**Indoor delivery robot for hotels, with its charging dock**

**Who and why**
- Hotels want small orders brought to rooms at all hours without sending staff.
- Staff load it and key in a room. It rides the lift, hands over to the guest and returns to charge.

**Load and handover**
- Carries 10 kg in at least 18 litres.
- Opening at least 230 mm wide and 200 mm high, its sill at least 550 mm above the floor.
- Locked on the way. Opens within 3 s, stays inside the robot's outline and pushes with no more than 25 N.

**Getting about**
- At most 550 mm across, 1.1 m high and 60 kg empty. Turns on the spot within 600 mm.
- At least 1 m/s. Takes 1 in 12 ramps, 8 mm sills and 30 mm lift gaps, fully loaded.
- Carpet and stone floors, sometimes wet.

**Safety**
- Stops within 0.5 m at the stop button or on loss of power.
- Stops when it touches someone, whichever way it moves.
- Bears 200 N leaned anywhere on its top, with the door still free.
- Bears a 100 N shove from any side, 920 mm up, without falling.

**Power and service**
- 8 hours' work on a charge; full again within 6 hours.
- Dock stands at most 160 mm out from the wall and takes 230 V through a standard C13 cord.
- Battery changed on site with the robot on its wheels.

**Business**
- 2,000 a year. A mid-priced product: cost matters, but so does how it looks in a lobby.
- We assemble and test in house. Suppliers nearby cast, weld, machine, extrude, mould, form sheet and build electronics.

The designer's answer:

**What the corridor asks**

I aim for 54 kg empty, so 64 kg or 628 N loaded. A 1 in 12 ramp pulls back with 628 / 12 = 52 N, and rolling resistance at 2% adds 13 N. The harder cases are a lift sill met from rest, and a shove at 920 mm on a body about 500 mm wide. Both depend on how the weight is shared between the wheels.

**Turning inside its own circle**

Driven wheels at one end need only two castors. But with the axle 100 mm off centre, a 550 mm body sweeps a 750 mm circle. I put the axle on the centre line and make the body round. The skirt is 500 mm across, and so is the turning circle.

That needs castors at both ends, four in all. Six rigid wheels would fail at a ramp: at its foot the middle pair hangs about 7 mm clear. So the driven wheels are sprung, with 15 mm of droop and 9 mm of bump.

Each milled aluminium axle block slides on two ground 12 mm rods. Two springs push it down with 3.54 N/mm × 19 mm = 67 N each. With the wheel units' own weight, the tyres carry about 350 N, two thirds of the empty robot. The tyre's middle lies 50 mm outside the rods, so 175 N gives 8.8 N m. Bushes 56 mm apart take that with 78 N each, or 0.5 N/mm².

Sprung wheels alone would let a sideways shove lean the body onto castors only 55 mm off centre. A 10 mm anti-roll bar joins the two blocks, so the 380 mm track resists.

**Drive and brakes**

A ramp at full load needs 65 N × 0.0825 m / 2 = 2.7 N m a wheel. Bought 6.5 inch hub motors give 5 N m rated and 15 N m peak, with no gearbox. They could run at 1.2 m/s; the controller holds them to 1 m/s, and to 0.7 m/s down the ramps on its map, so that the brakes can stop the robot in time.

The leading castors carry about 139 N. An 8 mm sill under a 63 mm castor takes 0.89 of that, 124 N, and a 30 mm gap takes 75 N. At friction 0.6 the tyres grip with 210 N.

Electrical braking fails with the supply, so each hub has a spring-applied 5 N m brake. Together they give 2 × 5 / 0.0825 = 121 N. A knob behind releases both by cable, so a dead robot can still be wheeled away.

**A door that stays inside**

A hinged door swings out at the guest by its whole width. A panel that drops needs its own height free below the sill, where a camera and the door drive belong, and must be held up against gravity. I choose a curved door that turns 92° about the robot's centre line and hides behind one flank and the rear shell. It leaves the full bin mouth clear: 262 mm wide and 244 mm high, with its sill at 632 mm.

Steel arms carry it above and below the bin. The lower arm sits on a spindle in two 6001 bearings; the upper one turns on a pin. Gravity does not act on this axis, so the motor works only against friction and inertia. A worm gear motor drives through a 24 to 60 tooth belt, and 36°/s at the door asks 15 rpm of a 30 rpm motor. At 1.8 N m it could give 4.5 N m at the door, or 34 N on its crown, too much for fingers. The current limit is therefore 3 N m, or 23 N on the crown and 15 N at the 199 mm edge, and the pulley hub slips at 4 N m. A sprung 8 mm bolt locks the door without power.

**Frame, from the floor up**

The base is an 8 mm steel plate of about 9 kg, heavy where weight helps. Six square aluminium posts carry a 3 mm steel deck, with the battery between. Four folded steel uprights carry a shelf for bin and door drive. Four 12 mm posts carry a 6 mm aluminium roof plate.

The upper arm sweeps between roof and top cover, so nothing can prop the cover there. A 6 mm bridge plate spans the arm and takes six of the cover's bosses.

**Skin**

At 2,000 a year, moulding pays for its tools and gives bosses, hooks and laps that formed sheet would need glued on. Shells and bin are ABS, the skirts PC-ABS for knocks, the door PC. Front shell, rear shell and flanks meet over two aluminium rails. Taped strips cover the seam screws.

The flat frame parts are laser cut, and folded where they need depth. Their tapped holes and pressed-in nuts save loose hardware.

**Seeing and touching**

The robot travels and docks with its back leading. There sit the lidar, with its beam 287 mm up, a depth camera dipped 20°, three sonars and two drop sensors. The rear skirt floats 3 mm on four shoulder screws. Springs hold it out with about 30 N, and switches open in the first millimetre. Toward the door it only creeps, with a camera, a range sensor and two drop sensors.

**Energy and dock**

The bought lithium iron phosphate pack holds 25.6 V × 30 Ah = 768 Wh. The robot takes 74 W standing and 96 W under way. At half of each, 85 W, nine tenths of the pack lasts 8.1 hours. The charger gives 8 A and the waiting robot takes about 2.5 A, so 27 Ah return in 4.9 hours, plus the slower end of charge.

A plug would need exact parking. Three sprung 8 mm plungers meet level strips 80 mm wide, which allows 36 mm of sideways error. The gaps between strips are 10 mm, so no plunger can bridge two. Docked, the plungers push with about 16 N together, too little to trip the bumper.

**Cables, assembly and service**

Motor leads hang in loops for the wheels' travel. Wires cross deck, shelf and roof through grommets and the brakes' release cables through plastic bushes; none crosses the door's joint. The button lead has a 400 mm loop and a plug, so the rear shell can stand off while it is connected.

Assembly runs upward: base and wheels, deck, uprights, electronics tray, shelf, bin, roof, door, bridge, shells. Battery, gate and skirts go on last, so they come off first. The service cover's two screws give access to the battery plugs. Two more free the front skirt and four the gate, and the pack slides out forward.

**Check against the brief**

- Load and space: met; 10 kg, 21 litres, opening 262 × 244 mm, sill at 632 mm.
- Size and turning: met; 500 mm across, 980 mm high, turning in 500 mm. With the wider skirt both widths become 546 mm, still met.
- Mass: 54 kg calculated, 59 kg with the heavier base that the shove asks for, which leaves 1 kg for the new scanner and sensing strips; to be confirmed on the scales.
- Speed: met on the level, at the limit of 1 m/s that stopping asks for; down ramps it is held to 0.7 m/s.
- Ramps, sills and gaps: motors and grip suffice on paper; wet floors to be tested. On carpet, rated torque leaves 121 − 52 = 69 N for rolling up a ramp, 11% of the weight against the 2% reckoned above; deep pile isn't shown, so its drag and its drain on the battery must be measured. At friction 0.3 the grip is 105 N against the sill's 124 N, or 146 N with the heavier base: missed from rest, so the controller lets the robot stop only well short of a sill and takes every sill with a run-up; to be tested wet.
- Emergency stop: loaded and on the level, 1.2 m/s would take 64 × 1.2² / (2 × 121) = 0.38 m, or 0.44 m at friction 0.3. Down a 1 in 12 ramp only 121 − 52 = 69 N is left, which would take 0.67 m. Hence the limits of 1 m/s, and 0.7 m/s down ramps. At friction 0.3 they give 64 × 1² / (2 × 105) = 0.30 m on the level and 64 × 0.7² / (2 × (105 − 52)) = 0.30 m down the ramp, or 0.33 m and 0.35 m with the heavier base: met on paper. Each 0.1 s of brake delay adds up to 0.1 m; to be tested. The empty robot is likely to nod a little.
- Touch: a square hit on the leading skirt stops it; slanting hits near the skirt's sides are to be tested. Missed above the skirt, and when creeping toward the door, where there is no bumper. The bumper senses contact; 3 mm is no cushion at full speed. The front skirt must float on switches too, the shells need pressure-sensing strips, and a safety-rated scanner must replace the lidar to brake before contact. Room for the scanner, the skirt's floating mounts and the strips' way round the shells still have to be worked out.
- Lean of 200 N: the weak spot is beside the door's notch, where I estimate that about 140 N would close a 2 mm gap to the door. The cover therefore clears the door by 3.5 mm, which allows 140 × 3.5 / 2 = 245 N if the cover stays as stiff. But the wider gap is cut from the edge that hangs beside the notch, and leaves it about 13 mm deep instead of 14.5 mm. If that edge does all the work, only 245 × (13 / 14.5)³ = 177 N is left: missed. The edge's wall must therefore grow from 3 to 4 mm, on the side away from the door, for 177 × 4 / 3 = 236 N. There and elsewhere to be tested.
- Shove of 100 N: from the side, 530 × 190 / 920 = 109 N before leaning eats into it; marginal, to be tested. Fore and aft, 530 × 155 / 920 = 89 N: missed. Slantwise, over the line from tyre to castor, 530 × 140 / 920 = 81 N: missed too. It starts to nod at about 33 N. More load on the castors would cost the tyres' grip. A 546 mm skirt with a steeper foot must let the wheels stand 30 mm farther out, and the castors 34 mm farther fore and aft and 20 mm farther to the sides, with their neighbours on the base plate moved clear. With 5 kg more low down, any larger pack included, it then bears 579 × 172 / 920 = 108 N slantwise, less what the lean takes. Fore and aft, 15 mm of droop lets the weight, about 300 mm up, lean 300 × 15 / 189 = 24 mm toward the castors, which leaves 579 × 165 / 920 = 104 N: both still marginal, to be tested.
- Door: bolted, inside the outline and open in about 2.7 s with the bolt's stroke: met. Its push is 15 N at the outer wall and 3 / 0.131 = 23 N on the crown beside the cover's notch, where a limit of 3.4 N m would give 26 N: marginal, to be measured at the door, since a worm gear's friction varies. Above 25 N, the current limit must come down.
- Running time: 8.1 hours with a new pack if the robot stands half the time, too close to call before the 85 W is measured with the new scanner in. Always under way it lasts 7.2 hours, and an aged pack will fall short. Would the buyer accept that, or pay for a 42 Ah pack, which aged to 80% should still just last 8 hours under way? That needs more room and a 10 A charger: 38 Ah return in 38 / 7.5 = 5.1 hours, against 6.9 hours at 8 A.
- Recharge in 6 hours: 4.9 hours, or 5.1 with the larger pack and charger, plus the slow end; to be tested.
- Dock: met, 142 mm from wall to free plunger tips, with a C14 inlet.
- Battery change on wheels: met. The upper shells are slower, since the taped strips must be peeled.
- Price: not costed; the safety-rated scanner will be among the dearest parts.

The model below doesn't have the further touch sensing with its scanner, the wider and heavier base, the cover's thicker edge or the larger pack. Its release waits for the first three, for the open tests and for the buyer's answer on the pack.

design.py (build123d, millimetres) builds the pieces and their assembly, and ends with product, the parts list, where each made piece names the folder of its shop programs. Its other words: bodies: what moves as one, the first standing still; joins: how the copies of a body hold; joints: a tree, each at 0 in the pose drawn; after: joints that move first; holds_by: the pair that keeps a setting, or hand, or load; loose: taken away before the rest moves; stops: copies that meet at the end of a range; loops: pins that close a linkage; couples: gears, screws, belts and cables; followers: pushed along until they touch; rolls: how it runs on the floor; springs: their two ends; cables: drawn only; order: each copy with the way it comes from, and how far; show: about six seconds of the product at work; along: threaded on before the wire is fixed; carries: the load of its use; yearly: how many are made in a year; spec: the ratings, loads, sizes and flows of such a product; drives: what moves each axis; tools: tool points with their payload; harnesses: wires and cables with their ends, holds and runs, cut to length. Part 1 of 5:

FILE: design.py
import functools
import math

from build123d import *


UP, DOWN, FRONT, BACK, RIGHT, LEFT = (0, 0, 1), (0, 0, -1), (0, -1, 0), (0, 1, 0), (1, 0, 0), (-1, 0, 0)
SIDES = (1, -1)
CLEAR = {3: 3.4, 4: 4.5, 5: 5.5, 6: 6.6}  # ISO 273 clearance holes
PITCH = {3: 0.5, 4: 0.7, 5: 0.8, 6: 1, 8: 1, 16: 1}  # M8 and M16 are fine threads
WALL, BODY_WALL, DRAFT, ROOT_ROUND = 3, 3.7, 1, 0.8  # mouldings
SHEET, PLATE = 2, 3  # folded and flat steel
SEAM = 0.3  # each panel stands back from a seam's middle
BOSS_D, PILOT_D, PILOT_DEEP = 7, 2.3, 8.5  # for 2.9 tapping screws
INSERT_BOSS_D, INSERT_D, INSERT_L = 9, 5, 8  # for M4 heat-set inserts
CLINCH = {3: 4.2, 4: 5.4, 5: 6.4}  # holes for self-clinching nuts, wherever a sheet is thinner than its screw
WASHER, CLINCH_POST = (12, 1), (7.1, 6)  # captive on the light band's screws, and the clinched standoffs that these go into
BUSH_PRESS, BUSH_LEAD = 0.04, 1  # a plain bush's oversize in its H7 seat, and the seat's chamfer

# Skirt and light band
SKIRT_FOOT, SKIRT_KNEE, SKIRT_HIP, SKIRT_RIM = (233, 30), (245, 58), (250, 135), (246, 220)  # radius, height
BAND_TOP, BAND_LIP = (240, 246), 5
SONAR_SLOTS, SONAR_SLOT = (112, 139), (38, 5)
SKIRT_SCREWS, SKIRT_WELL = [(0, 86), (0, 165)], 7.6  # x, z; these two alone hold the front skirt on
SIDE_PLUGS, SIDE_PLUG_Z = [(72, 10, 13), (83, 16, 20)], 200  # angle, hole, head
RIM_GAP, SKIRT_LAP, LAP_PLAY = 0.6, 5, 0.5  # the skirts slide under the light band, and lap each other by half a wall
LUG_R, LUG_W, LUG_RELIEF, TOP_LUGS, LOW_LUGS = 223, 16, 0.6, (-58, 0, 58), (-45, 45)
LUG_RIBS, FORK_RIBS, FORK_SLOT = (0, 4), (5.5, 7), 7.6  # the light band has lugs, the front skirt forks
LED_Z, LED_W, LED_T, LED_HALF = 226, 10, 3, 86
HATCH, HATCH_Z, HATCH_CORNER, HATCH_LEDGE = (190, 112), 149, 12, 4  # service cover before the battery's plug and the fuses
HATCH_SCREW_X, HATCH_SEAT_Y, HATCH_EAR = 84, 229.5, 14
ECHOES, ECHO_L, ECHO_SEAT = [(0, 247.5, 185), (140, 196, 108), (-140, 196, 108)], 30, 21  # one sonar in the service cover, two at ankle height in the skirt
BUMPER_TRAVEL, BUMPER_BOLT, BUMPER_PLAY, BUMPER_CUP, BUMPER_WELL = 3, (6, 20), 0.5, 15, 11.5  # the rear skirt leads, and floats on four shoulder screws
BUMPER_SPRING_D, BUMPER_WIRE, BUMPER_COILS, BUMPER_FREE = 9, 0.8, 6, 24  # 30 N together, twice what the dock's contacts press
BUMPER_SPRING_L = BUMPER_BOLT[1] - WALL
SWITCH_Z, SWITCH_L, SWITCH_OUT, SWITCH_PIN, SWITCH_STROKE, STRIKER = 135, 26, 8, (4, 14), 4, (2.4, 16)  # plunger switches that open in the first mm, and the ribs that press them

# Body
BODY_R, FLARE_Z = 214, 490
SILL_Z, SILL_H = 632, 5
SCOOP = [(-240, 326), (-203, 406), (-171, 502), (-149, 632), (-143, 760), (-141, 900)]  # side view of the bevel round door and fascia: y, z
FASCIA_R, FASCIA_T = 203, 2.5
WINDOW_W, WINDOW_LOW, WINDOW_TIP, WINDOW_TOP, WINDOW_BROW = 146, 421, 457, 474, 108
STRIP_W, STRIP_LOW, STRIP_TOP, STRIP_T = 36, 418, 783, 2
STEP_Z, STEP_ROUND, STEP_CORNER = 892, 3, 45  # the shells' upper edge, on the centre line
LIDAR_Z, SLOT_H, SLOT_X = 287, 26, 226
SLOT_END_Y, SLOT_END_DEEP = 14, 1.5  # the slot runs out beside the seams as a recess, so that the shell stays in one piece
SLOT_INNER_R, SLOT_LIP_Y = 210, 45
RAIL_X, RAIL_W, RAIL_T, RAIL_SEAT, RAIL_TOP = 209.5, 30, 8, 861, 885  # flat bars behind the seams; the top cover stands on their shoulders
TONGUE_X, RIM_SCREW_Z, RAIL_BRACKET, RAIL_HOLE = 205.5, 873, 24, 17
SEAM_SCREW_Y, LOW_SCREWS, HIGH_SCREWS = 9, (500, 612), (655, 755)
LAP_T, LAP_H, LAP_FROM = 2.4, 8, (175, -30)  # the front shell's lip behind each flank
LAP_R = BODY_R - BODY_WALL - SEAM
FLANK_DRAW, FLANK_TAB, FLANK_LEDGE, FLANK_HOOK = 30, (-40, -18), (-56, -11), (-38, -11)  # the slant at which a flank leaves its mould, and spans across it
HOOK_R, HOOK_Z, HOOK_LEAD = 206.8, 830, 4
EYE, EYE_Z, EYE_T = (100, 36), 519, 2  # window of the rear camera
POCKET_Z, POCKET_Y, POCKET, BUTTON_X = 790, 203, (100, 54), 23  # stop and power buttons; the stop's head stands clear of the shell
BUTTON_HOLE, BUTTON_KEY = 16.2, (1.7, 9.8)  # IEC 60947-5-1 panel hole, with its keyway's width and reach

# Top cover
TOP_R, TOP_Z, TOP_SLOPE, TOP_CROWN, TOP_ROUND = 210.3, 940, 11, 16, 6
TOP_LAP, TOP_GAP = 34, 3.5  # the cover gives when it is leant on, and must still clear the door
NOTCH_R, NOTCH_HALF, NOTCH_CORNER = 131, 47, 10
PLINTH_Z, PLINTH_SLOPE, PLINTH_W, PLINTH_WING, PLINTH_BLEND = 964, 5, 224, 122, 8
SCREEN_W, SCREEN_H, SCREEN_Y = 172, 122, 85
MIC_Y, MIC_R, MIC_PORT = -65, 37, 2
LIGHT_PORT = (106, -36)
GRILLE = [(132, 0), (134, 72), (143, 84), (160, 76), (178, 40), (182, -6)]  # outline of a speaker field
GRILLE_PITCH, GRILLE_ROW, GRILLE_D = 7, 6, 2.5
PANEL_SIZE, PANEL_EARS, PANEL_BOSS, GASKET_T, GASKET_GAP = (186, 136, 10), (202, 90), 8, 1.5, 1
SPEAKER_X, SPEAKER_Y, SPEAKER_Z, SPEAKER_SIZE, SPEAKER_EARS = 152, 38, 929, (45, 100, 16), 116
MIC_Z, MIC_SLOPE, MIC_BOARD_D, MIC_SCREW_R, MIC_FOAM = 934.5, 13.7, 86, 22, 6  # the foam is squeezed by a third
TALL_PILLAR, SHORT_PILLAR = 80, 12
TALL_PILLARS, SHORT_PILLARS = [(75, 163), (-75, 163)], [(80, 50), (-50, 50), (-55, -85)]  # clear of the door's sweep
BRIDGE_R, BRIDGE_BACK, BRIDGE_T = 117, 62, 6  # a plate over the door's upper arm
BRIDGE_RESTS, REST_BOSS = [(38, -104), (95, -56), (35, 8)], (10, 7.5)  # the top cover stands on it

# Door
DOOR_R, DOOR_HALF, DOOR_SWING, DOOR_GAP = 199, 48, 92, 2
DOOR_SHOULDER, DOOR_ROUND, DOOR_CROWN = 902, 28, (120, 915)
DOOR_FOOT, DOOR_FOOT_R = 580, 194
ARM_W, ARM_SCREW_X = 70, 22
LOW_ARM_Z, LOW_ARM_REACH, LOW_ARM_SCREW_Z = 574, 182, 598
TOP_ARM_Z, TOP_ARM_REACH, TOP_ARM_SCREW_Z = 886.5, 186, 868

# Chassis
BASE_R, BASE_Z, BASE_T = 235, 85, 8
BASE_TOP = BASE_Z + BASE_T
DECK_Z = 214
DECK_TOP = DECK_Z + PLATE
POST_W, POST_THREAD, POST_X, POST_Y, POST_LEVELS = 16, 16, 112, 180, (118, 189)  # square posts, tapped across for the battery's gate and the bumper
POST_FACE = POST_Y + POST_W / 2
DECK_POSTS = [(s * x, y) for x, y in ((POST_X, POST_Y), (POST_X, -POST_Y), (122, -92)) for s in SIDES]
WHEEL_D, WHEEL_W, RIM_D, TRACK = 165, 46, 136, 380  # 6.5 inch hub motor
AXLE_Z = WHEEL_D / 2
AXLE_D, AXLE_FLATS, AXLE_L = 16, 14, 70
ELBOW_X, ELBOW_Z, BOWDEN_Y, BOWDEN_D = TRACK / 2 - AXLE_L - 6, AXLE_Z + 16, 11, 5  # where the lead and the brake's release cable leave the axle
HUB_BEARING, HUB_BEARING_AT = (17, 35, 10), (-25, 11)  # 6003
BRAKE_R, BRAKE_LINING, BRAKE_GAP = 36, (26, 2), 0.3  # spring-applied brake inside the hub, drawn released
WHEEL_BAY, STEM_BAY = (160, 90), (106, 26)  # cut-outs: inner x, half length
GUIDE_X, GUIDE_PITCH, GUIDE_D, GUIDE_PLAY = 140, 80, 12, 0.05  # case-hardened rods, tapped in their soft core and ground to e7
BUMP, DROOP = 9, 15  # the foot of a 1 in 6 slope takes 14 of droop
GUIDES = [(s * GUIDE_X, t * GUIDE_PITCH / 2) for s in SIDES for t in SIDES]
GUIDE_SPIGOT, GUIDE_THREAD, GUIDE_FLATS = (9, 2.5), 18, (10, 8)  # the spigots sit in reamed holes; spanner flats under the bump stop
GUIDE_L = DECK_Z - BASE_TOP
BLOCK_L, BLOCK_W, BLOCK_H, EAR_H, STEM_W, BLOCK_Z = 108, 32, 103, 66, 44, 76  # the bushes span the wheel's overhang
CAP_T, CAP_HOLES, CAP_THREAD, CLAMP_GAP = 10, (16, 29), 12, 0.5
CAP_Z = BLOCK_Z - CLAMP_GAP - CAP_T
GUIDE_BUSH = (12, 14, 12, 20)  # bore, outside, length, flange
SPRING_D, SPRING_WIRE, SPRING_COILS, SPRING_FREE = 26, 2.2, 5, 54  # 3.54 N/mm, 67 N each: the tyres carry 350 N, two thirds of the empty weight
SPRING_L = DECK_Z - BLOCK_Z - BLOCK_H
STOP_BORE, STOP_D = 11.6, 19
BUMP_L = SPRING_L - 1 - BUMP
DROOP_L = BLOCK_Z + BLOCK_H - EAR_H - 1 - DROOP - BASE_TOP
ROLL_D, ROLL_BEND, ROLL_X, ROLL_TIP, ROLL_ARM, ROLL_DIP = 10, 15, 92, 128, 82, 12  # anti-roll bar, 45 N/mm between the wheels: a shove is borne on the whole track
ROLL_PLAY, SADDLE, SADDLE_X, SHOE_H, SHOE_X, SHOE_SLOT, ROLL_HOLES = 0.2, (10, 46, 12), 73, 22, 116, 21, 32  # it turns in split saddles that centre it by its bends, and its tips slide in shoes under the axles
ROLL_Y, ROLL_Z = ROLL_ARM * math.cos(math.radians(ROLL_DIP)), BASE_Z - SADDLE[2]
ROLL_TIP_Z = ROLL_Z - ROLL_ARM * math.sin(math.radians(ROLL_DIP))
CASTORS = [(s * 55, t * 170) for t in SIDES for s in SIDES]  # as far fore and aft as they can swivel inside the skirt
CASTOR_D, CASTOR_W, CASTOR_TRAIL, CASTOR_PLATE, CASTOR_T, CASTOR_HOLES = 63, 22, 15, 60, 2.5, 48
BATTERY, BATTERY_Z = (175, 276, 80), 127  # it slides out to the front, over the wheel driver
CUSHION, CUSHION_GAP, CUSHION_INSET, CUSHION_SPREAD = (50, 16, 5), 3.5, 13, (40, 70, 75)  # foam on the pack's four sides: rear, front, flanks
BATTERY_Y = BATTERY[1] / 2 + CUSHION_GAP - POST_FACE
BATTERY_END = BATTERY_Y + BATTERY[1] / 2
BATTERY_LEAD, GAUGE_LEAD = (10, BATTERY_END, 170), (78, BATTERY_END, 165)
CRADLE_Y, CRADLE_FLANGE, CRADLE_LIP, CRADLE_WINDOW = (-168, 88), 18, (140, 27), (136, 120)  # the tray hangs from the deck; the driver lifts out through its window
CRADLE_SCREWS, CRADLE_TIES = [(s * 104, y) for y in (-140, -35, 70) for s in SIDES], [(-70, 190), (-158, 190)]
PAD_SIZE, PAD_X = (12, 200, 10), 72  # foam under the deck, squeezed by a third
GATE_Y, GATE_W, GATE_EDGE, GATE_TAIL = -228, 84, 8, 44  # the gate shuts the pack in, and carries the range sensor and the front skirt
DROP_SENSORS, DROP_EARS = [(s * 45, t * 213) for t in SIDES for s in SIDES], 34  # beyond the castors at both ends
SONAR, SONAR_Z, SONAR_EARS = (52, 42, 12), sum(SONAR_SLOTS) / 2, 56
CONTACT_Z, CONTACT_PITCH, CONTACT_STRIP, STUD_PITCH = 135, 20, (80, 10, 1.5), 56
CONTACT_LEVELS = [CONTACT_Z + k * CONTACT_PITCH for k in (1, 0, -1)]  # plus, sense, minus
INSULATOR, INSULATOR_Y, INSULATOR_HOLES = (92, 62, 15), 248, (110, 40)
TIE_HOLE, TIE_PITCH = 6.6, 14  # a pair of holes leaves a bridge for a cable tie
BASE_TIES, DECK_TIES, LIGHT_TIES = [(-96, 90), (-45, -15), (134, -170), (-134, -170)], [(14, -85), (-14, -85)], [(-180, 56), (-122, 56), (-180, -56), (-122, -56)]
SENSOR_TIES, BOLT_TIES, MOTOR_TIE, CAMERA_TIE = [(50, -70), (50, 10)], [(84, -70), (84, 10)], (-112, 66), (98, 136)
DROP_TIE, ROOF_TIE, RETAINER_TIE, MAINS_TIES = (44, -85), (-68, 142), (-72, 0), [(100, 95), (100, 150)]
GROMMET_HOLE, GROMMET_BORE, GROMMET_D = 30, 24, 35
DECK_GROMMETS, BOWDEN_BUSHES, TRUNK = [(-60, 108), (60, 108), (130, -140), (-130, -140)], [(s * 120, s * BOWDEN_Y) for s in SIDES], (0, 155)

# Upper frame
SHELF_R, SHELF_Z = 192, 560
SHELF_TOP = SHELF_Z + PLATE
UPRIGHT_X, UPRIGHT_Y, UPRIGHT_W, UPRIGHT_FLANGE, UPRIGHT_TAB, UPRIGHT_HOLES = 130, 95, 44, 20, 22, (14, 18)
BRACE_X, BRACE_LEVELS, BRACE_EDGE = 142, (250, 346), 8
FLANGE_Y = UPRIGHT_Y + UPRIGHT_W / 2
COWL_Y, COWL_H, COWL_T, COWL_GAP, COWL_HOLE, COWL_END = 122, 20, 2.5, 1, 53, 220
TRAY_Z, TRAY_Y, TRAY_FLANGE, TRAY_WINDOW = 380, (-120, 156), 22, (210, 86, 103)  # window: width, length, y
COMB_Y, COMB_W, COMB_H, COMB_TIE_Z = 140, 200, 26, 363  # the flange that the cables are tied to
TRAY_TOP = TRAY_Z + SHEET
TRAY_SCREW_Z = TRAY_Z - 13
RELEASE, RELEASE_HOLES, RELEASE_AT = (44, 32, 40), (56, 22), Pos(0, 178, TRAY_TOP)  # hand release of both brakes, on a tongue of the tray
KNOB_Y, KNOB_Z, KNOB, KNOB_WING, KNOB_STEM, KNOB_GAP, KNOB_TURN = 212, TRAY_TOP + 22, (36, 6), (10, 14), (10, 32), 1.5, 90  # its knob stands in a hole of the rear shell
LIDAR_Y, LIDAR_SEAT, LIDAR_HOLES, LIDAR_FEET = 168, 252, 42, (104, 36)
CAMERA_Y, CAMERA_Z, CAMERA_HOLES, CAMERA_FOOT_Y = -165, 450, 45, -105
REAR_CAMERA, CAMERA_DIP, SHELF_EAR, EAR_SCREW_Y = (175, 535), 20, 206, 197  # y, z; it sees the floor from 0.46 m ahead, and so a stair in time to stop
ROOF_R, ROOF_Z, ROOF_T, ROOF_POST_D = 179, 876, 6, 12
ROOF_TOP = ROOF_Z + ROOF_T
ROOF_POSTS = [(42, 152), (-42, 152), (158, 62), (-152, -70)]
BIN_R, BIN_W, BIN_BACK, BIN_Z, BIN_MOUTH = 173, 276, 126, 592, 262  # 21 litres
THRESHOLD_R, THRESHOLD_H, JAMB = 187, 8, [(192.4, 648), (194.3, 855)]  # the bin's mouth reaches out to the door; radius, z
PILE, PILE_HALF = (4.8, 5.5), 42  # two pile seals close the slot of the door's foot; width, height
BIN_FEET, BIN_WELL, BIN_PLUG = [(114, 62), (-85, 100), (60, 102), (-75, -120)], (17, 12), (13, 8)  # hollow feet, screwed from above and plugged
LAMP_Y, LAMP_LENS, LAMP_HOLES = 85, (100, 10), 124

# Door drive
BEARING, INNER_RING_D = (12, 28, 8), 17.1  # 6001
HOUSING_D, HOUSING_L, HOUSING_FLANGE, HOUSING_PCD, HOUSING_LIP = 36, 19, (60, 5), 48, 24
SPINDLE_FLANGE, SPINDLE_PCD, SPINDLE_NECK, SPINDLE_PILOT, SPINDLE_END = (44, 6), 32, 16, 10, 511
SPINDLE_SEAT, SPINDLE_TAIL = 12.01, 9.98  # m5 in the bearings, f7 in the pulley
SPACER_BORE, SPACER_L, SPINDLE_FLAT = 10.2, 6, 1
BELT_PITCH, BELT_W, BELT_TEETH, MOTOR_TEETH, DOOR_TEETH, BELT_SPAN = 3, 15, 100, 24, 60, 85.26  # HTD 3M
PULLEY_HUB_L, PULLEY_FACE, PULLEY_FLANGE = 7.5, 16.3, 1.2
MOTOR_PULLEY, DOOR_PULLEY = (MOTOR_TEETH, 8, 16, 4), (DOOR_TEETH, 10, 33, 5)  # teeth, bore, hub, set screws
PULLEY_MID = PULLEY_HUB_L + PULLEY_FLANGE + PULLEY_FACE / 2
PULLEY_Z = SHELF_Z - 2 * BEARING[2] - SPACER_L
BELT_Z = PULLEY_Z - PULLEY_MID
MOTOR_Z, MOTOR_BOX, MOTOR_MID, MOTOR_HOLES, MOTOR_CAN = 501, (58, 40, 33), -11, (48, 30), (31.5, 52)
MOTOR_HANGER, HANGER_HOLES = (72, 60, 24), (44, 88)  # length, width, flange
END_SENSORS = [(-27, -135), (134, 32)]  # shut, open
BOLT, BOLT_D, BOLT_OUT, BOLT_STROKE = (39.5, -145), 8, 19, 7  # stands behind the lower arm of the shut door until its solenoid pulls it down
SOLENOID, SOLENOID_NOSE, SOLENOID_BORE = (25, 45), 10, 30
BUFFERS, BUFFER_D, BUFFER_TIP, BUFFER_STUD = [(-42, -165), (163.5, 47.7)], 15, 12.6, 13
GLIDE_R, GLIDE_D, GLIDE_L = 170, 12, 10  # runs 1 above the shelf and lands on it when the door is leant on
PIVOT_BUSH, PIVOT_BASE, PIVOT_D, PIVOT_L, PIVOT_THREAD = (10, 12, 7, 18), (20, 3), 9.94, SHORT_PILLAR, (7.5, 9.5)  # the bridge lies on the pin's end
BRIDGE_Z = ROOF_TOP + SHORT_PILLAR

# Boards: width, length
BOARD_T, BOARD_EDGE, BOARD_HOLE, STANDOFF_L = 1.6, 5, 3.2, 8
POWER_BOARD, POWER_BOARD_AT = (184, 82), Pos(0, 160, BASE_TOP + STANDOFF_L)
FUSE_PEG, FUSE_AT, BOARD_POST = 2.4, (35, -24), (-4.5, 36)  # hole for the main fuse's holder, and a fifth post between the plugs
BOARD_POST_AT = POWER_BOARD_AT * Pos(*BOARD_POST)
CONTROL_BOARD, CONTROL_BOARD_AT = (110, 80), Pos(0, 0, DECK_TOP + STANDOFF_L)
DOOR_BOARD, DOOR_BOARD_AT = (80, 56), Pos(-10, 82, SHELF_Z - STANDOFF_L) * Rot(0, 180, 0)

# Bought electronics; a port is plug, place, way out
SOCKETS = {"USB-A": (13, 6, 12), "USB-C": (9, 3.4, 7), "RJ45": (11.9, 6.9, 13), "JST XH 2": (7.8, 6.1, 5), "JST XH 3": (10.2, 6.1, 5), "JST XH 4": (12.7, 6.1, 5),
           "JST PH 2": (6.2, 4.9, 5), "JST GH 8": (12.2, 4.6, 5), "JST VH 2": (8.3, 8.9, 7), "JST VH 3": (12.3, 8.9, 7), "Micro-Fit 2x5": (16.3, 7.3, 6), "XT60": (15.9, 8.6, 8),
           "MR60": (19.4, 8.4, 8), "pluggable 5.08 3": (15.7, 15.4, 8)}  # width, height, depth of each standard's socket
DRIVER, DRIVER_HOLES, DRIVER_AT = (130, 90, 31), (110, 102), Pos(0, -130, BASE_TOP)
DRIVER_PORTS = {"power": ("XT60", (-40, 45, 15), BACK), "can": ("JST XH 4", (65, -30, 15), RIGHT),
                "right phases": ("MR60", (65, 18, 15), RIGHT), "left phases": ("MR60", (-65, 18, 15), LEFT),
                "right sensors": ("Micro-Fit 2x5", (65, -8, 15), RIGHT), "left sensors": ("Micro-Fit 2x5", (-65, -8, 15), LEFT)}
SONAR_PORTS = {"serial": ("JST XH 4", (15, SONAR[1] / 2, SONAR[2] / 2), BACK)}
COMPUTER, COMPUTER_HOLES, COMPUTER_AT = (124, 120, 48), (136, 90), Pos(-48, -10, TRAY_TOP)
COMPUTER_PORTS = {"power": ("JST VH 2", (-45, 60, 17), BACK), "can": ("JST XH 3", (-15, 60, 17), BACK), "lidar": ("USB-A", (18, 60, 17), BACK),
                  "net": ("RJ45", (46, 60, 17), BACK), "camera": ("USB-A", (-42, -60, 17), FRONT), "rear camera": ("USB-A", (18, 60, 29), BACK)}
ROUTER, ROUTER_HOLES, ROUTER_AT = (68, 110, 28), (80, 70), Pos(78, -5, TRAY_TOP)
ROUTER_PORTS = {"computer": ("RJ45", (-20, 55, 14), BACK), "panel": ("RJ45", (2, 55, 14), BACK), "power": ("JST XH 2", (22, 55, 14), BACK)}
CAMERA, CAMERA_AT = (90, 25, 25), Pos(0, CAMERA_Y, CAMERA_Z)
REAR_CAMERA_AT = Pos(0, *REAR_CAMERA) * Rot(0, 0, 180) * Rot(CAMERA_DIP, 0, 0)
CAMERA_PORTS = {"usb": ("USB-C", (-45, -10, 0), LEFT)}
PANEL_BACK = (150, 100, 17)
PANEL_PORTS = {"net": ("RJ45", (-75, 15, -18.5), LEFT), "power": ("JST XH 2", (-25, 50, -18.5), BACK), "mics": ("JST GH 8", (0, -50, -18.5), FRONT),
               "right speaker": ("JST PH 2", (75, -25, -18.5), RIGHT), "left speaker": ("JST PH 2", (-75, -25, -18.5), LEFT)}

# Dock
DOCK_W, DOCK_Y, DOCK_DEEP, DOCK_Z, DOCK_H, DOCK_CORNER, DOCK_ROUND = 340, 268, 110, 14, 331, 16, 8
DOCK_FOOT, DOCK_FEET, DOCK_SOLE = (20, 11), (240, 66), (270, 98)
INLET_Y, INLET_Z, INLET_FLANGE, INLET_CUT, INLET_HOLES = 336, 48, (50, 36), (27.5, 32), 40  # IEC 60320 C14
INLET_MOUTH, INLET_DEEP, INLET_PINS = [(12.2, -3), (12.2, 8), (7, 13.2)], 17, [(-7, 3), (7, 3), (0, 7)]
PLUG_MID, PLUG_L, PLUG_GRIP, CORD_D = 5, 47, 0.04, 5.7  # IEC 60320 C13
DOCK_PLATE_Y, DOCK_PILLARS, INLET_X = 374, (290, 250), 164
WALL_PADS, KEYHOLES, KEYHOLE = (250, 220), (115, 312), (9, 4.5, 10)  # the pads keep the vents off the wall
NOSE, NOSE_OUT, NOSE_L, RETAINER_T, RETAINER_HOLES = (32, 72), 12, 36, 6, (64, 50)
PLUNGER_TIP, PLUNGER_COLLAR, PLUNGER_STEM, PLUNGER_TAIL, PLUNGER_TRAVEL = (8, 13.5), (12, 3), (8, 22), (6, 18), 4  # diameter, length
PLUNGER_THREAD = (8, 10)  # M3 for a ring terminal: tapped, drilled
CONTACT_SPRING_D, CONTACT_WIRE, CONTACT_COILS, CONTACT_FREE = 10, 0.7, 8, 42  # 5 N when docked
CONTACT_SPRING_L = PLUNGER_STEM[1] + PLUNGER_TRAVEL
CHARGER, CHARGER_HOLES, CHARGER_AT = (200, 50, 98), (150, 50), Pos(0, DOCK_PLATE_Y, 268)
CHARGER_PORTS = {"mains": ("pluggable 5.08 3", (75, -25, -49), DOWN), "output": ("JST VH 3", (-40, -25, -49), DOWN)}
EARTH_STUD = (45, 122)  # x, z; a nut for each ring terminal
NUTS = {3: (5.5, 2.4), 4: (7, 3.2), 8: (13, 4), 16: (19, 3)}  # across flats, height


# ---------------------------------------------------------------- shared shapes

BASE = (Align.CENTER, Align.CENTER, Align.MIN)
HANG = (Align.CENTER, Align.CENTER, Align.MAX)
FAR = 600
FLIP = Rot(180, 0, 0)
HALVES = [Rot(0, 0, 0), Rot(0, 0, 180)]  # right and left, or front and rear
RIM_PLANE = Plane.XY.offset(TOP_Z).rotated((TOP_SLOPE, 0, 0))
STEP_PLANE = Plane.XY.offset(STEP_Z).rotated((TOP_SLOPE, 0, 0))
SCREEN_PLANE = Plane.XY.offset(PLINTH_Z).rotated((PLINTH_SLOPE, 0, 0))
PANEL_AT = SCREEN_PLANE.location * Pos(0, SCREEN_Y, -WALL)
MIC_AT = Pos(0, MIC_Y, MIC_Z) * Rot(MIC_SLOPE, 0, 0)


def tan(angle):
    return math.tan(math.radians(angle))


def around(r, angle):
    """A place in plan, by its angle from the middle of the door toward +x."""
    return r * math.sin(math.radians(angle)), -r * math.cos(math.radians(angle))


def both_sides(half):
    return [*half, *[(-x, *rest) for x, *rest in half[::-1]]]


def grid(size, *centres):
    """The four corners of a hole pattern about each centre."""
    return [(x + s * size[0] / 2, y + t * size[1] / 2) for x, y in centres or [(0, 0)] for t in SIDES for s in SIDES]


def bridges(along_y=(), along_x=()):
    return TIE_HOLE, [(x + s * dx, y + s * dy) for places, dx, dy in ((along_y, TIE_PITCH / 2, 0), (along_x, 0, TIE_PITCH / 2)) for x, y in places for s in SIDES]


def circle_of(d, count, start=0):
    return [around(d / 2, start + k * 360 / count) for k in range(count)]


def facing(at, way=UP):
    """A place whose z axis points that way; its x axis is level."""
    return Plane(at, BACK if way[0] else RIGHT, way).location


def board_holes(size):
    return grid([v - 2 * BOARD_EDGE for v in size])


def board_places(size, at):
    return [at * Pos(x, y) for x, y in board_holes(size)]


def plan(*places):
    return [(p.position.X, p.position.Y) for p in places]


def nearest(vertices, *places):
    return [vertices.sort_by_distance((*p, 0)[:3])[0] for p in places]


def outline(*corners):
    """A sketch through corners (x, y) or (x, y, radius)."""
    with BuildSketch() as sketch:
        points = [c[:2] for c in corners]
        turn = sum(a[0] * b[1] - a[1] * b[0] for a, b in zip(points, points[1:] + points[:1]))
        Polygon(*(points if turn > 0 else points[::-1]), align=None)
        for c in corners:
            if len(c) > 2:
                fillet(nearest(sketch.vertices(), c[:2]), c[2])
    return sketch.sketch


def block(x=(-FAR, FAR), y=(-FAR, FAR), z=(-FAR, 2 * FAR)):
    (x0, x1), (y0, y1), (z0, z1) = sorted(x), sorted(y), sorted(z)
    return Solid.make_box(x1 - x0, y1 - y0, z1 - z0, Plane((x0, y0, z0)))


def prism(sketch, plane, start, end):
    with BuildPart() as body:
        with BuildSketch(plane.offset(start)):
            add(sketch)
        extrude(amount=end - start, dir=plane.z_dir)
    return body.part


def holes(*groups):
    """A sketch of round holes; each group is a diameter and its places."""
    with BuildSketch() as sketch:
        for d, places in groups:
            with Locations(*places):
                Circle(d / 2)
    return sketch.sketch


def folded(*path):
    """The section of a sheet that is folded along this middle line, with an inside radius of one thickness."""
    ways = [(Vector(b) - Vector(a)).normalized() for a, b in zip(path, path[1:])]
    sides = []
    for side in SIDES:
        line = []
        for point, a, b in zip(path, ways[:1] + ways, ways + ways[-1:]):
            turn = a.cross(b).Z
            p = Vector(point) + Vector(UP).cross(a + b) / (1 + a.dot(b)) * side * SHEET / 2
            line.append((p.X, p.Y, SHEET if turn * side > 0 else 2 * SHEET) if turn else (p.X, p.Y))
        sides += line[::side]
    return outline(*sides)


def hat(width, rise, flange):
    """A top-hat section, width outside, whose flanges seat on y = 0 and whose crown's outer face is at y = rise."""
    x, half = (width - SHEET) / 2, math.copysign(SHEET / 2, rise)
    return folded(*both_sides([(width / 2 + flange, half), (x, half), (x, rise - half)]))


def turned(*corners):
    """A round piece from its half section: radius, z."""
    with BuildPart() as piece:
        with BuildSketch(Plane.XZ):
            add(outline(*corners))
        revolve(axis=Axis.Z)
    return piece.part


def tapered(size, corner, plane, depth, draft=DRAFT):
    """A rounded box that widens by its draft from the plane on."""
    with BuildPart() as body:
        for z in (0, depth):
            grow = abs(z) * tan(draft)
            with BuildSketch(plane.offset(z)):
                RectangleRounded(size[0] + 2 * grow, size[1] + 2 * grow, corner + grow)
        loft(ruled=True)
    return body.part


def peg(at, way, d, length, draft=DRAFT):
    """A drafted round boss or core pin, d across at its start; it widens along its way, or narrows if the draft is negative."""
    plane = Plane(at, z_dir=way)
    return Solid.make_cone(d / 2, d / 2 + length * tan(draft), length, plane) if draft else Solid.make_cylinder(d / 2, length, plane)


def roots(piece, plane):
    """The edges where bosses stand on a moulding's face in this plane."""
    return [edge for face in piece.faces().filter_by(plane) if plane.contains(face.center(), 1e-4) for wire in face.inner_wires() for edge in wire.edges()]


def insert_hole(depth):
    """The seat of a heat-set insert, cored on down to the wall."""
    return turned((0, 0), (INSERT_D / 2, 0), (INSERT_D / 2, INSERT_L), (INSERT_D / 2 - 0.3, depth), (0, depth))


@functools.cache
def skirt_body(inset=0, past=0):
    foot, knee, hip, rim = [(r - inset, z) for r, z in (SKIRT_FOOT, SKIRT_KNEE, SKIRT_HIP, SKIRT_RIM)]
    with BuildPart() as body:
        with BuildSketch(Plane.XZ):
            with BuildLine():
                belly = ThreePointArc(knee, hip, rim)
                TangentArc(knee, foot, tangent=-(belly % 0))
                Polyline(rim, (0, rim[1] + past), (0, foot[1] - past), foot)
            make_face()
        revolve(axis=Axis.Z)
    return body.part


@functools.cache
def column(inset=0):
    """The body's round form: a cylinder that flares out to the light band."""
    foot, waist = (BAND_TOP[0] - inset, BAND_TOP[1]), (BODY_R - inset, FLARE_Z)
    with BuildPart() as body:
        with BuildSketch(Plane.XZ):
            with BuildLine():
                TangentArc(waist, foot, tangent=(0, -1))
                Polyline(waist, (waist[0], TOP_Z + 100), (0, TOP_Z + 100), (0, foot[1]), foot)
            make_face()
        revolve(axis=Axis.Z)
    return body.part


@functools.cache
def scoop(inset=0):
    """All that lies in front of the bevel."""
    line = [(y + inset, z) for y, z in SCOOP]
    with BuildPart() as body:
        with BuildSketch(Plane.YZ.offset(-FAR / 2)):
            with BuildLine():
                Spline(*line)
                Polyline(line[-1], (-FAR, line[-1][1]), (-FAR, line[0][1]), line[0])
            make_face()
        extrude(amount=FAR, dir=(1, 0, 0))
    return body.part


def drum(r, low=0, top=2 * FAR):
    return Solid.make_cylinder(r, top - low, Plane.XY.offset(low))


def hoop(inner, outer, low=0, top=2 * FAR):
    return drum(outer, low, top) - drum(inner, low, top)


def screw_well(at, way, d=9, hole=CLEAR[4]):
    """A sunk seat for a screw's head, one wall in front of this place."""
    return peg(Vector(at) + Vector(way) * WALL, way, d, 20) + peg(at, way, hole, 5, 0)


@functools.cache
def front_body(inset=0):
    """The column with the recess for the fascia."""
    return column(inset) - (scoop(inset) - drum(FASCIA_R - inset * 2 * FASCIA_T / BODY_WALL))


@functools.cache
def shoulder_body():
    """The column up to its sloping, rounded upper edge, which turns down beside the door."""
    edge = SCOOP[-1][0] + 2
    with BuildPart() as body:
        add(column())
        with BuildSketch(Plane.YZ):
            add(outline((FAR, 0), (FAR, STEP_Z + FAR * tan(TOP_SLOPE)), (edge, STEP_Z + edge * tan(TOP_SLOPE), STEP_CORNER), (edge - 100, 0)))
        extrude(amount=FAR, both=True, mode=Mode.INTERSECT)
        fillet([e for e in body.edges() if (e @ 0.5).Z > SILL_Z - 100 and e.geom_type != GeomType.LINE], STEP_ROUND)
    return body.part


def smile(grow=0):
    with BuildSketch() as sketch:
        tip, brow = (WINDOW_W / 2 + grow, WINDOW_TIP), (WINDOW_BROW / 2 + grow / 2, WINDOW_TOP + grow)
        with BuildLine():
            ThreePointArc((-tip[0], tip[1]), (0, WINDOW_LOW - grow), tip)
            Polyline(tip, brow, (-brow[0], brow[1]), (-tip[0], tip[1]))
        make_face()
        fillet(sketch.vertices().group_by(Axis.Y)[-1], 25)
        fillet(nearest(sketch.vertices(), tip, (-tip[0], tip[1])), 2)
    return sketch.sketch


@functools.cache
def door_body(inset=0):
    """The door's form all the way round: foot, wall, shoulder and crown."""
    r, foot = DOOR_R - inset, DOOR_FOOT_R - inset
    with BuildPart() as body:
        with BuildSketch(Plane.YZ):
            add(outline((0, DOOR_FOOT - 20), (foot, DOOR_FOOT - 20), (foot, SILL_Z - 3 + inset / 2), (r, SILL_Z + 4 + inset / 2),
                        (r, DOOR_SHOULDER - 0.85 * inset, DOOR_ROUND - inset), (DOOR_CROWN[0] - 6, DOOR_CROWN[1] + 1 - inset), (0, DOOR_CROWN[1] + 1 - inset)))
        revolve(axis=Axis.Z)
    return body.part


def notch(grow=0):
    """The door's opening in the top cover, in plan."""
    inner = around(NOTCH_R - grow, NOTCH_HALF + math.degrees(grow / NOTCH_R))
    rim = around(TOP_R, NOTCH_HALF + math.degrees(grow / TOP_R))
    outer = (2 * rim[0] - inner[0], 2 * rim[1] - inner[1])
    with BuildSketch() as sketch:
        with BuildLine():
            ThreePointArc(inner, (0, grow - NOTCH_R), (-inner[0], inner[1]))
            Polyline((-inner[0], inner[1]), (-outer[0], outer[1]), (0, -FAR / 2), outer, inner)
        make_face()
        fillet(sketch.vertices().group_by(Axis.Y)[-1], NOTCH_CORNER + grow)
    return sketch.sketch


def plinth_plan(grow):
    x, wing = PLINTH_W / 2 + grow, PLINTH_WING - grow
    return outline(*[(s * u, *rest) for s, row in ((1, 1), (-1, -1)) for u, *rest in [(x, -grow, 12 + grow), (x, wing, 30 - grow), (TOP_R + 30, wing), (TOP_R + 30, TOP_R + 30)][::row]])


@functools.cache
def head_body(inset=0):
    """The top cover's form: a sloping dome, notched for the door, with the screen's plinth."""
    low, high = STEP_Z - 80, TOP_Z + 60
    sphere = (TOP_R**2 + TOP_CROWN**2) / (2 * TOP_CROWN)
    reach = TOP_R + 20
    with BuildPart() as plinth:
        for drop in (0, 18):
            with BuildSketch(SCREEN_PLANE.offset(-inset - drop)):
                add(plinth_plan(0.8 * drop - inset / 2))
        loft()
        fillet(plinth.faces().sort_by(SortBy.AREA)[-2].edges(), 5 - inset)
        with BuildSketch(Plane(RIM_PLANE.origin, (1, 0, 0), -RIM_PLANE.y_dir)):  # its wings run out toward the rim
            add(outline((0, -30), (TOP_R - 3 - inset, -30), (TOP_R - 3 - inset, -0.5 - inset), (TOP_R - 70, 24 - inset), (0, 40)))
        revolve(axis=Axis(RIM_PLANE.origin, RIM_PLANE.z_dir), mode=Mode.INTERSECT)
    with BuildPart() as head:
        add(peg((0, 0, low), (0, 0, 1), 2 * (TOP_R - inset), high - low, -0.6))
        with BuildSketch(Plane(RIM_PLANE.origin, -RIM_PLANE.y_dir, (-1, 0, 0))):
            with BuildLine():
                edge = (reach, TOP_CROWN - inset - sphere + math.sqrt(sphere**2 - reach**2))
                TangentArc((0, TOP_CROWN - inset), edge, tangent=(1, 0))
                Polyline(edge, (reach + 50, -200), (0, -200), (0, TOP_CROWN - inset))
            make_face()
        revolve(axis=Axis(RIM_PLANE.origin, RIM_PLANE.z_dir), mode=Mode.INTERSECT)
        for z in (low - 1, high):
            with BuildSketch(Plane.XY.offset(z)):
                add(notch(inset + (z - DOOR_SHOULDER) * tan(DRAFT)))
        loft(mode=Mode.SUBTRACT)
        dome = head.faces().sort_by(Axis.Z)[-1]
        fillet([e for e in dome.edges() if abs((e @ 0.3).X) > 1], TOP_ROUND - inset)
        add(plinth.part)
        if not inset:
            dome = head.faces().filter_by(GeomType.SPHERE).sort_by(SortBy.AREA)[-1]
            fillet([e for e in dome.edges() if min((e @ 0).Y, (e @ 1).Y) > MIC_Y], PLINTH_BLEND)
    return head.part


def grille_holes():
    """A staggered field of holes on each side of the screen, thinning out toward the front."""
    sides = list(zip(GRILLE, GRILLE[1:] + GRILLE[:1]))
    spots = [(GRILLE[0][0] + (i + j % 2 / 2) * GRILLE_PITCH, (j - 1) * GRILLE_ROW) for i in range(9) for j in range(16) if j > 4 or (i + j) % 3]
    field = [(x, y) for x, y in spots if all((b[0] - a[0]) * (y - a[1]) <= (b[1] - a[1]) * (x - a[0]) for a, b in sides)]
    return both_sides(field)


# ---------------------------------------------------------------- skin


def lug_body(ribs=LUG_RIBS, thick=WALL):
    """A drafted lug that reaches in from the wall along y and seats on two level ribs."""
    tip, root = LUG_W / 2, -48
    with BuildPart() as lug:
        with BuildSketch(Plane.YZ):
            add(outline((tip, LUG_RELIEF), (tip, thick - LUG_RELIEF), (root, thick), (root, 0)))
        extrude(amount=LUG_W, both=True)
        add([block([s * x for x in ribs], (tip, root), (0, thick)) for s in SIDES])
        with BuildSketch():
            add(outline((tip, tip, 3), (-tip, tip, 3), (-tip - 2, root), (tip + 2, root)))
        extrude(amount=WALL, mode=Mode.INTERSECT)
    return lug.part


def fork_body():
    """A lug whose flared slot slides over a standoff or a screw's head."""
    half = FORK_SLOT / 2
    return lug_body(FORK_RIBS, WALL - SEAM) - prism(outline(*both_sides([(half, -half, half - 0.3), (half + 0.8, LUG_W)])), Plane.XY, 0, WALL)


def lugs(lug, angles, z):
    return Part() + [Pos(*around(LUG_R, a), z) * lug for a in angles]


def skirt_wall(outer=0):
    return skirt_body(outer) - skirt_body(WALL, 5)


def on_skirt(angle, z):
    """A place on the skirt's outer face, with its z axis outward."""
    point, normal = max(skirt_body().find_intersection_points(Axis((0, 0, z), (*around(1, angle), 0))), key=lambda hit: hit[0].X)
    return Plane(point, z_dir=normal).location


def skirt_bosses(places, y):
    """Screw bosses from the skirt's wall in to y, with their pilot holes."""
    way = BACK if y > 0 else FRONT
    return [(peg((x, y, z), way, BOSS_D, 30) & skirt_body(1)) - peg((x, y, z), way, PILOT_D, PILOT_DEEP, 0) for x, z in places]


SONAR_SCREWS = both_sides([(SONAR_EARS / 2, SONAR_Z)])
POST_SCREWS = [(s * POST_X, z) for z in POST_LEVELS for s in SIDES]
SIDE_PLUGS_AT = [on_skirt(angle, SIDE_PLUG_Z) for angle, d, head in SIDE_PLUGS]
CUP_Y, STRIKER_Y = POST_FACE + BUMPER_SPRING_L, POST_FACE + SWITCH_OUT + SWITCH_STROKE
INSULATOR_SCREWS = grid(INSULATOR_HOLES, (0, CONTACT_Z))
HATCH_SCREWS = both_sides([(HATCH_SCREW_X, HATCH_Z)])


def skirt_wells():
    return [screw_well((x, GATE_Y, z), FRONT, SKIRT_WELL) for x, z in SKIRT_SCREWS]


def moulded_front_skirt():
    with BuildPart() as skirt:
        add(skirt_wall() & block(y=(-FAR, -SEAM)))
        add(skirt_wall((WALL + LAP_PLAY) / 2) & block(y=(-SEAM, SKIRT_LAP)))  # tongue behind the bumper's gap
        add(block(z=(SKIRT_RIM[1] - RIM_GAP, FAR)), mode=Mode.SUBTRACT)
        add(lugs(fork_body(), TOP_LUGS, DECK_TOP) & drum(SKIRT_RIM[0] - 1))
        add(lugs(fork_body(), LOW_LUGS, BASE_Z - WALL) & skirt_body(1))
        with BuildSketch(Plane.XZ):
            with Locations(*[(0, z) for z in SONAR_SLOTS]):
                SlotOverall(*SONAR_SLOT)
        extrude(amount=FAR, mode=Mode.SUBTRACT)
        add([peg((x, GATE_Y, z), FRONT, SKIRT_WELL + 4, 30) & skirt_body(1) for x, z in SKIRT_SCREWS])
        add(skirt_wells(), mode=Mode.SUBTRACT)
    return skirt.part


def make_front_skirt():
    with BuildPart() as skirt:
        add(moulded_front_skirt())
        for at, (angle, d, head) in zip(SIDE_PLUGS_AT, SIDE_PLUGS):
            with Locations(at * Pos(0, 0, 1)):
                Hole(d / 2, 2 * WALL)
    return skirt.part


def hatch(grow=0):
    """All that lies behind the service cover's outline."""
    with BuildPart() as room:
        with BuildSketch(Plane.XZ):
            with Locations((0, HATCH_Z)):
                RectangleRounded(HATCH[0] + 2 * grow, HATCH[1] + 2 * grow, HATCH_CORNER + grow)
        extrude(amount=-FAR)
    return room.part


def hatch_ears(start, end):
    half = HATCH_EAR / 2
    return [block((s * (HATCH_SCREW_X - half), s * HATCH[0] / 2), (start, end), (HATCH_Z - half, HATCH_Z + half)) for s in SIDES]


def echo_boss(at):
    return peg(Vector(at) - (0, WALL, 0), BACK, ECHO_SEAT + 5, 30) & skirt_body(1)


def echo_well(at):
    return screw_well(Vector(at) - (0, WALL, 0), BACK, ECHO_SEAT, BUTTON_HOLE)


def bumper_wells():
    return [screw_well((x, CUP_Y, z), BACK, BUMPER_WELL, BUMPER_BOLT[0] + BUMPER_PLAY) for x, z in POST_SCREWS] + [echo_well(at) for at in ECHOES[1:]]


def make_rear_skirt():
    with BuildPart() as skirt:
        add(skirt_wall() & block(y=(SEAM + BUMPER_TRAVEL, FAR), z=(0, SKIRT_RIM[1] - RIM_GAP)))
        add(skirt_body((WALL - LAP_PLAY) / 2) & block(y=(0, SKIRT_LAP + BUMPER_TRAVEL + LAP_PLAY)), mode=Mode.SUBTRACT)  # rebate for the front skirt's tongue
        add((hatch(WALL) & skirt_body(1)) - skirt_body(2 * WALL, 5))  # ledge for the service cover
        add(hatch(-HATCH_LEDGE), mode=Mode.SUBTRACT)
        add(hatch_ears(HATCH_SEAT_Y - WALL, HATCH_SEAT_Y))
        add([peg((x, HATCH_SEAT_Y - INSERT_L, z), BACK, INSERT_BOSS_D + 1, INSERT_L - 1) for x, z in HATCH_SCREWS])
        add([peg((x, HATCH_SEAT_Y, z), FRONT, INSERT_D, INSERT_L, 0) for x, z in HATCH_SCREWS], mode=Mode.SUBTRACT)
        add(hatch(SEAM) - skirt_body(WALL, 5), mode=Mode.SUBTRACT)
        add([peg((x, POST_FACE + BUMPER_TRAVEL, z), BACK, BUMPER_CUP, 40) & skirt_body(1) for x, z in POST_SCREWS])  # the cups hold the springs and land on the posts
        add([peg((x, CUP_Y, z), FRONT, BUMPER_SPRING_D + 1, BUMPER_SPRING_L) for x, z in POST_SCREWS], mode=Mode.SUBTRACT)
        add([tapered(STRIKER, 1, Plane(facing((s * POST_X, STRIKER_Y, SWITCH_Z - 3), BACK)), 30, 0.5) & skirt_body(1) for s in SIDES])
        add([echo_boss(at) for at in ECHOES[1:]])
        add(bumper_wells(), mode=Mode.SUBTRACT)
    return skirt.part


def make_service_cover():
    with BuildPart() as cover:
        add(skirt_body() & hatch())
        add(skirt_body(WALL, 5), mode=Mode.SUBTRACT)
        with BuildSketch(Plane.XZ):  # window for the charging strips
            with Locations((0, CONTACT_Z)):
                RectangleRounded(INSULATOR[0] + 1.5, INSULATOR[1] + 1.5, 6)
        extrude(amount=-FAR, mode=Mode.SUBTRACT)
        add(skirt_bosses(INSULATOR_SCREWS, INSULATOR_Y - INSULATOR[2]))
        add([peg((x, HATCH_SEAT_Y, z), BACK, HATCH_EAR - 1, 10) & skirt_body(1) for x, z in HATCH_SCREWS])
        add(echo_boss(ECHOES[0]))
        add([echo_well(ECHOES[0]), *[screw_well((x, HATCH_SEAT_Y, z), BACK) for x, z in HATCH_SCREWS]], mode=Mode.SUBTRACT)
    return cover.part


def band_r(z, inset=0):
    (r0, z0), (r1, z1) = SKIRT_RIM, BAND_TOP
    return r0 + (r1 - r0) * (z - z0) / (z1 - z0) - inset

def make_light_band():
    low, top, lip = SKIRT_RIM[1], BAND_TOP[1], BAND_TOP[0] - BODY_WALL - SEAM
    with BuildPart() as band:
        with BuildSketch(Plane.XZ):  # the lip centres the shells
            add(outline(SKIRT_RIM, BAND_TOP, (lip, top), (lip - 1.5, top + BAND_LIP), (lip - 3.5, top + BAND_LIP), (lip - 2.5, top - 2),
                        (band_r(top - 7, BODY_WALL), top - 7), (band_r(low, BODY_WALL), low)))
        revolve(axis=Axis.Z)
        add(block(y=(-FAR, -SEAM)), mode=Mode.INTERSECT)
        add(lugs(lug_body() - drum(CLEAR[4] / 2), TOP_LUGS, low) & drum(band_r(low, 2)))
    return band.part


def seam_places(side, way, levels):
    """Where the countersunk seam screws lie, under the strips."""
    return [facing((side * (BODY_R - 0.5), way * SEAM_SCREW_Y, z), (side, 0, 0)) for z in levels]


def seam_pads(side, way, levels):
    return [block((side * RAIL_X, side * FAR), (way * SEAM, way * (RAIL_W / 2 + 6)), (z - 8, z + 8)) & drum(BODY_R - 1) for z in levels]


def countersinks(places):
    sink = turned((0, -6), (CLEAR[3] / 2, -6), (CLEAR[3] / 2, -1.66), (4.36, 1), (0, 1))  # ISO 10642 M3
    return [place * sink for place in places]


def seam_holes(side, way, levels):
    return countersinks(seam_places(side, way, levels))


def lap(way):
    """A lip all the way round that crosses the level seam, upward or downward, from a root on the wall."""
    inner, wall, root, tip = LAP_R - LAP_T, BODY_R - BODY_WALL / 2, SILL_Z - way * WALL, SILL_Z + way * LAP_H
    return turned((inner, root), (wall, root), (wall, SILL_Z), (LAP_R, SILL_Z), (LAP_R, tip - way * 2), (LAP_R - 1, tip), (inner, tip))


def fascia_opening():
    """The hole in the front shell behind the fascia; a ledge stays all round."""
    side = [(128, SILL_Z - SILL_H - 8, 8), (118, 555, 150), (100, 495, 90), (76, 446, 60), (36, 414, 50)]
    return outline(*side, *[(-x, z, r) for x, z, r in side[::-1]])


def make_front_shell():
    with BuildPart() as shell:
        add(front_body())
        add(front_body(BODY_WALL), mode=Mode.SUBTRACT)
        add(block(y=(-FAR, -SEAM), z=(0, SILL_Z)), mode=Mode.INTERSECT)
        add((scoop(-0.5) - drum(FASCIA_R - FASCIA_T)) & block(z=(0, SILL_Z - SILL_H)), mode=Mode.SUBTRACT)  # seat of the fascia
        with BuildSketch(Plane.XZ):
            add(fascia_opening())
        extrude(amount=FAR, mode=Mode.SUBTRACT)
        for side in SIDES:
            add(seam_pads(side, -1, LOW_SCREWS))
            add(seam_holes(side, -1, LOW_SCREWS), mode=Mode.SUBTRACT)
            add(lap(1) & block((side * LAP_FROM[0], side * FAR), (-FAR, LAP_FROM[1])))
    return shell.part


def make_fascia():
    with BuildPart() as fascia:
        Cylinder(FASCIA_R, SILL_Z - SILL_H - SEAM, align=BASE)
        Cylinder(FASCIA_R - FASCIA_T, SILL_Z, align=BASE, mode=Mode.SUBTRACT)
        add(scoop(-0.8), mode=Mode.INTERSECT)
        with BuildSketch(Plane.XZ):
            add(smile())
        extrude(amount=FAR, mode=Mode.SUBTRACT)
    return fascia.part


def make_camera_window():
    inner = FASCIA_R - FASCIA_T
    with BuildPart() as window:
        with BuildSketch(Plane.XZ):
            add(smile(-0.3))
        extrude(amount=FAR)
        add(drum(FASCIA_R), mode=Mode.INTERSECT)
        add(prism(smile(3), Plane.XZ, 0, FAR) & drum(inner))  # bonding flange
        add(drum(inner - 1.2), mode=Mode.SUBTRACT)
    return window.part


def lidar_slot(grow=0, half=SLOT_X):
    return tapered((2 * half + 2 * grow - 4, SLOT_H + 2 * grow - 4), 8 + grow, Plane(facing((0, 0, LIDAR_Z), BACK)), 250, 0.6)


def slot_ends():
    """The shallow, round-ended recesses in which the lidar's slot runs out."""
    half, reach = SLOT_H / 2 - 2, SLOT_LIP_Y + 40
    side = [(SLOT_END_Y, half, half - 1), (reach, half + (reach - SLOT_END_Y) * tan(0.6))]
    corners = [(y, LIDAR_Z + s * z, *rest) for s in SIDES for y, z, *rest in side[::s]]
    return prism(outline(*corners), Plane.YZ, -FAR, FAR) - column(SLOT_END_DEEP)


def knob_hole():
    return peg((0, KNOB_Y - WALL, KNOB_Z), BACK, KNOB[0] + 2 * KNOB_GAP, 15)


def button_pocket(grow=0):
    return tapered([v + 2 * grow for v in POCKET], 24 + grow, Plane(facing((0, POCKET_Y - grow, POCKET_Z), BACK)), 40, 3)


def eye(grow=0):
    """The rear window's drafted room in the shell."""
    return tapered([v + 2 * grow for v in EYE], 12 + grow, Plane(facing((0, BODY_R + 1, EYE_Z), FRONT)), 20, 0.6)


def make_rear_window():
    inner = BODY_R - BODY_WALL
    with BuildPart() as window:
        add(eye(-SEAM) & drum(BODY_R))
        add(eye(3) & drum(inner))  # bonding flange
        add([drum(inner - 1.2), eye(-SEAM - EYE_T) & drum(BODY_R - EYE_T)], mode=Mode.SUBTRACT)
    return window.part


def make_rear_shell():
    with BuildPart() as shell:
        add(shoulder_body())
        add(column(BODY_WALL), mode=Mode.SUBTRACT)
        add(((lidar_slot(2.5, FAR) - lidar_slot(0, FAR)) & column(1) & block(y=(SLOT_LIP_Y, FAR))) - drum(SLOT_INNER_R))  # lips along the lidar's slot
        add(button_pocket(WALL) & drum(BODY_R - 1))
        add(block(y=(SEAM, FAR)), mode=Mode.INTERSECT)
        add([lidar_slot(), button_pocket(), eye(), knob_hole()], mode=Mode.SUBTRACT)
        add(slot_ends(), mode=Mode.SUBTRACT)
        with BuildSketch(Plane.XZ):
            with Locations(*both_sides([(BUTTON_X, POCKET_Z)])):
                Circle(BUTTON_HOLE / 2)
                Rectangle(*BUTTON_KEY, align=(Align.CENTER, Align.MIN))
        extrude(amount=-FAR, mode=Mode.SUBTRACT)
        for side in SIDES:
            add(seam_pads(side, 1, LOW_SCREWS + HIGH_SCREWS))
            add(seam_holes(side, 1, LOW_SCREWS + HIGH_SCREWS), mode=Mode.SUBTRACT)
    return shell.part


def flank_span(span):
    """A slab that lies along the way the right flank leaves its mould."""
    return Rot(0, 0, -FLANK_DRAW) * block((0, FAR), span)


def over_rim(low, top):
    """A sloping layer, measured from the top cover's lower edge."""
    return STEP_PLANE.location * block(z=(low - TOP_LAP, top - TOP_LAP))
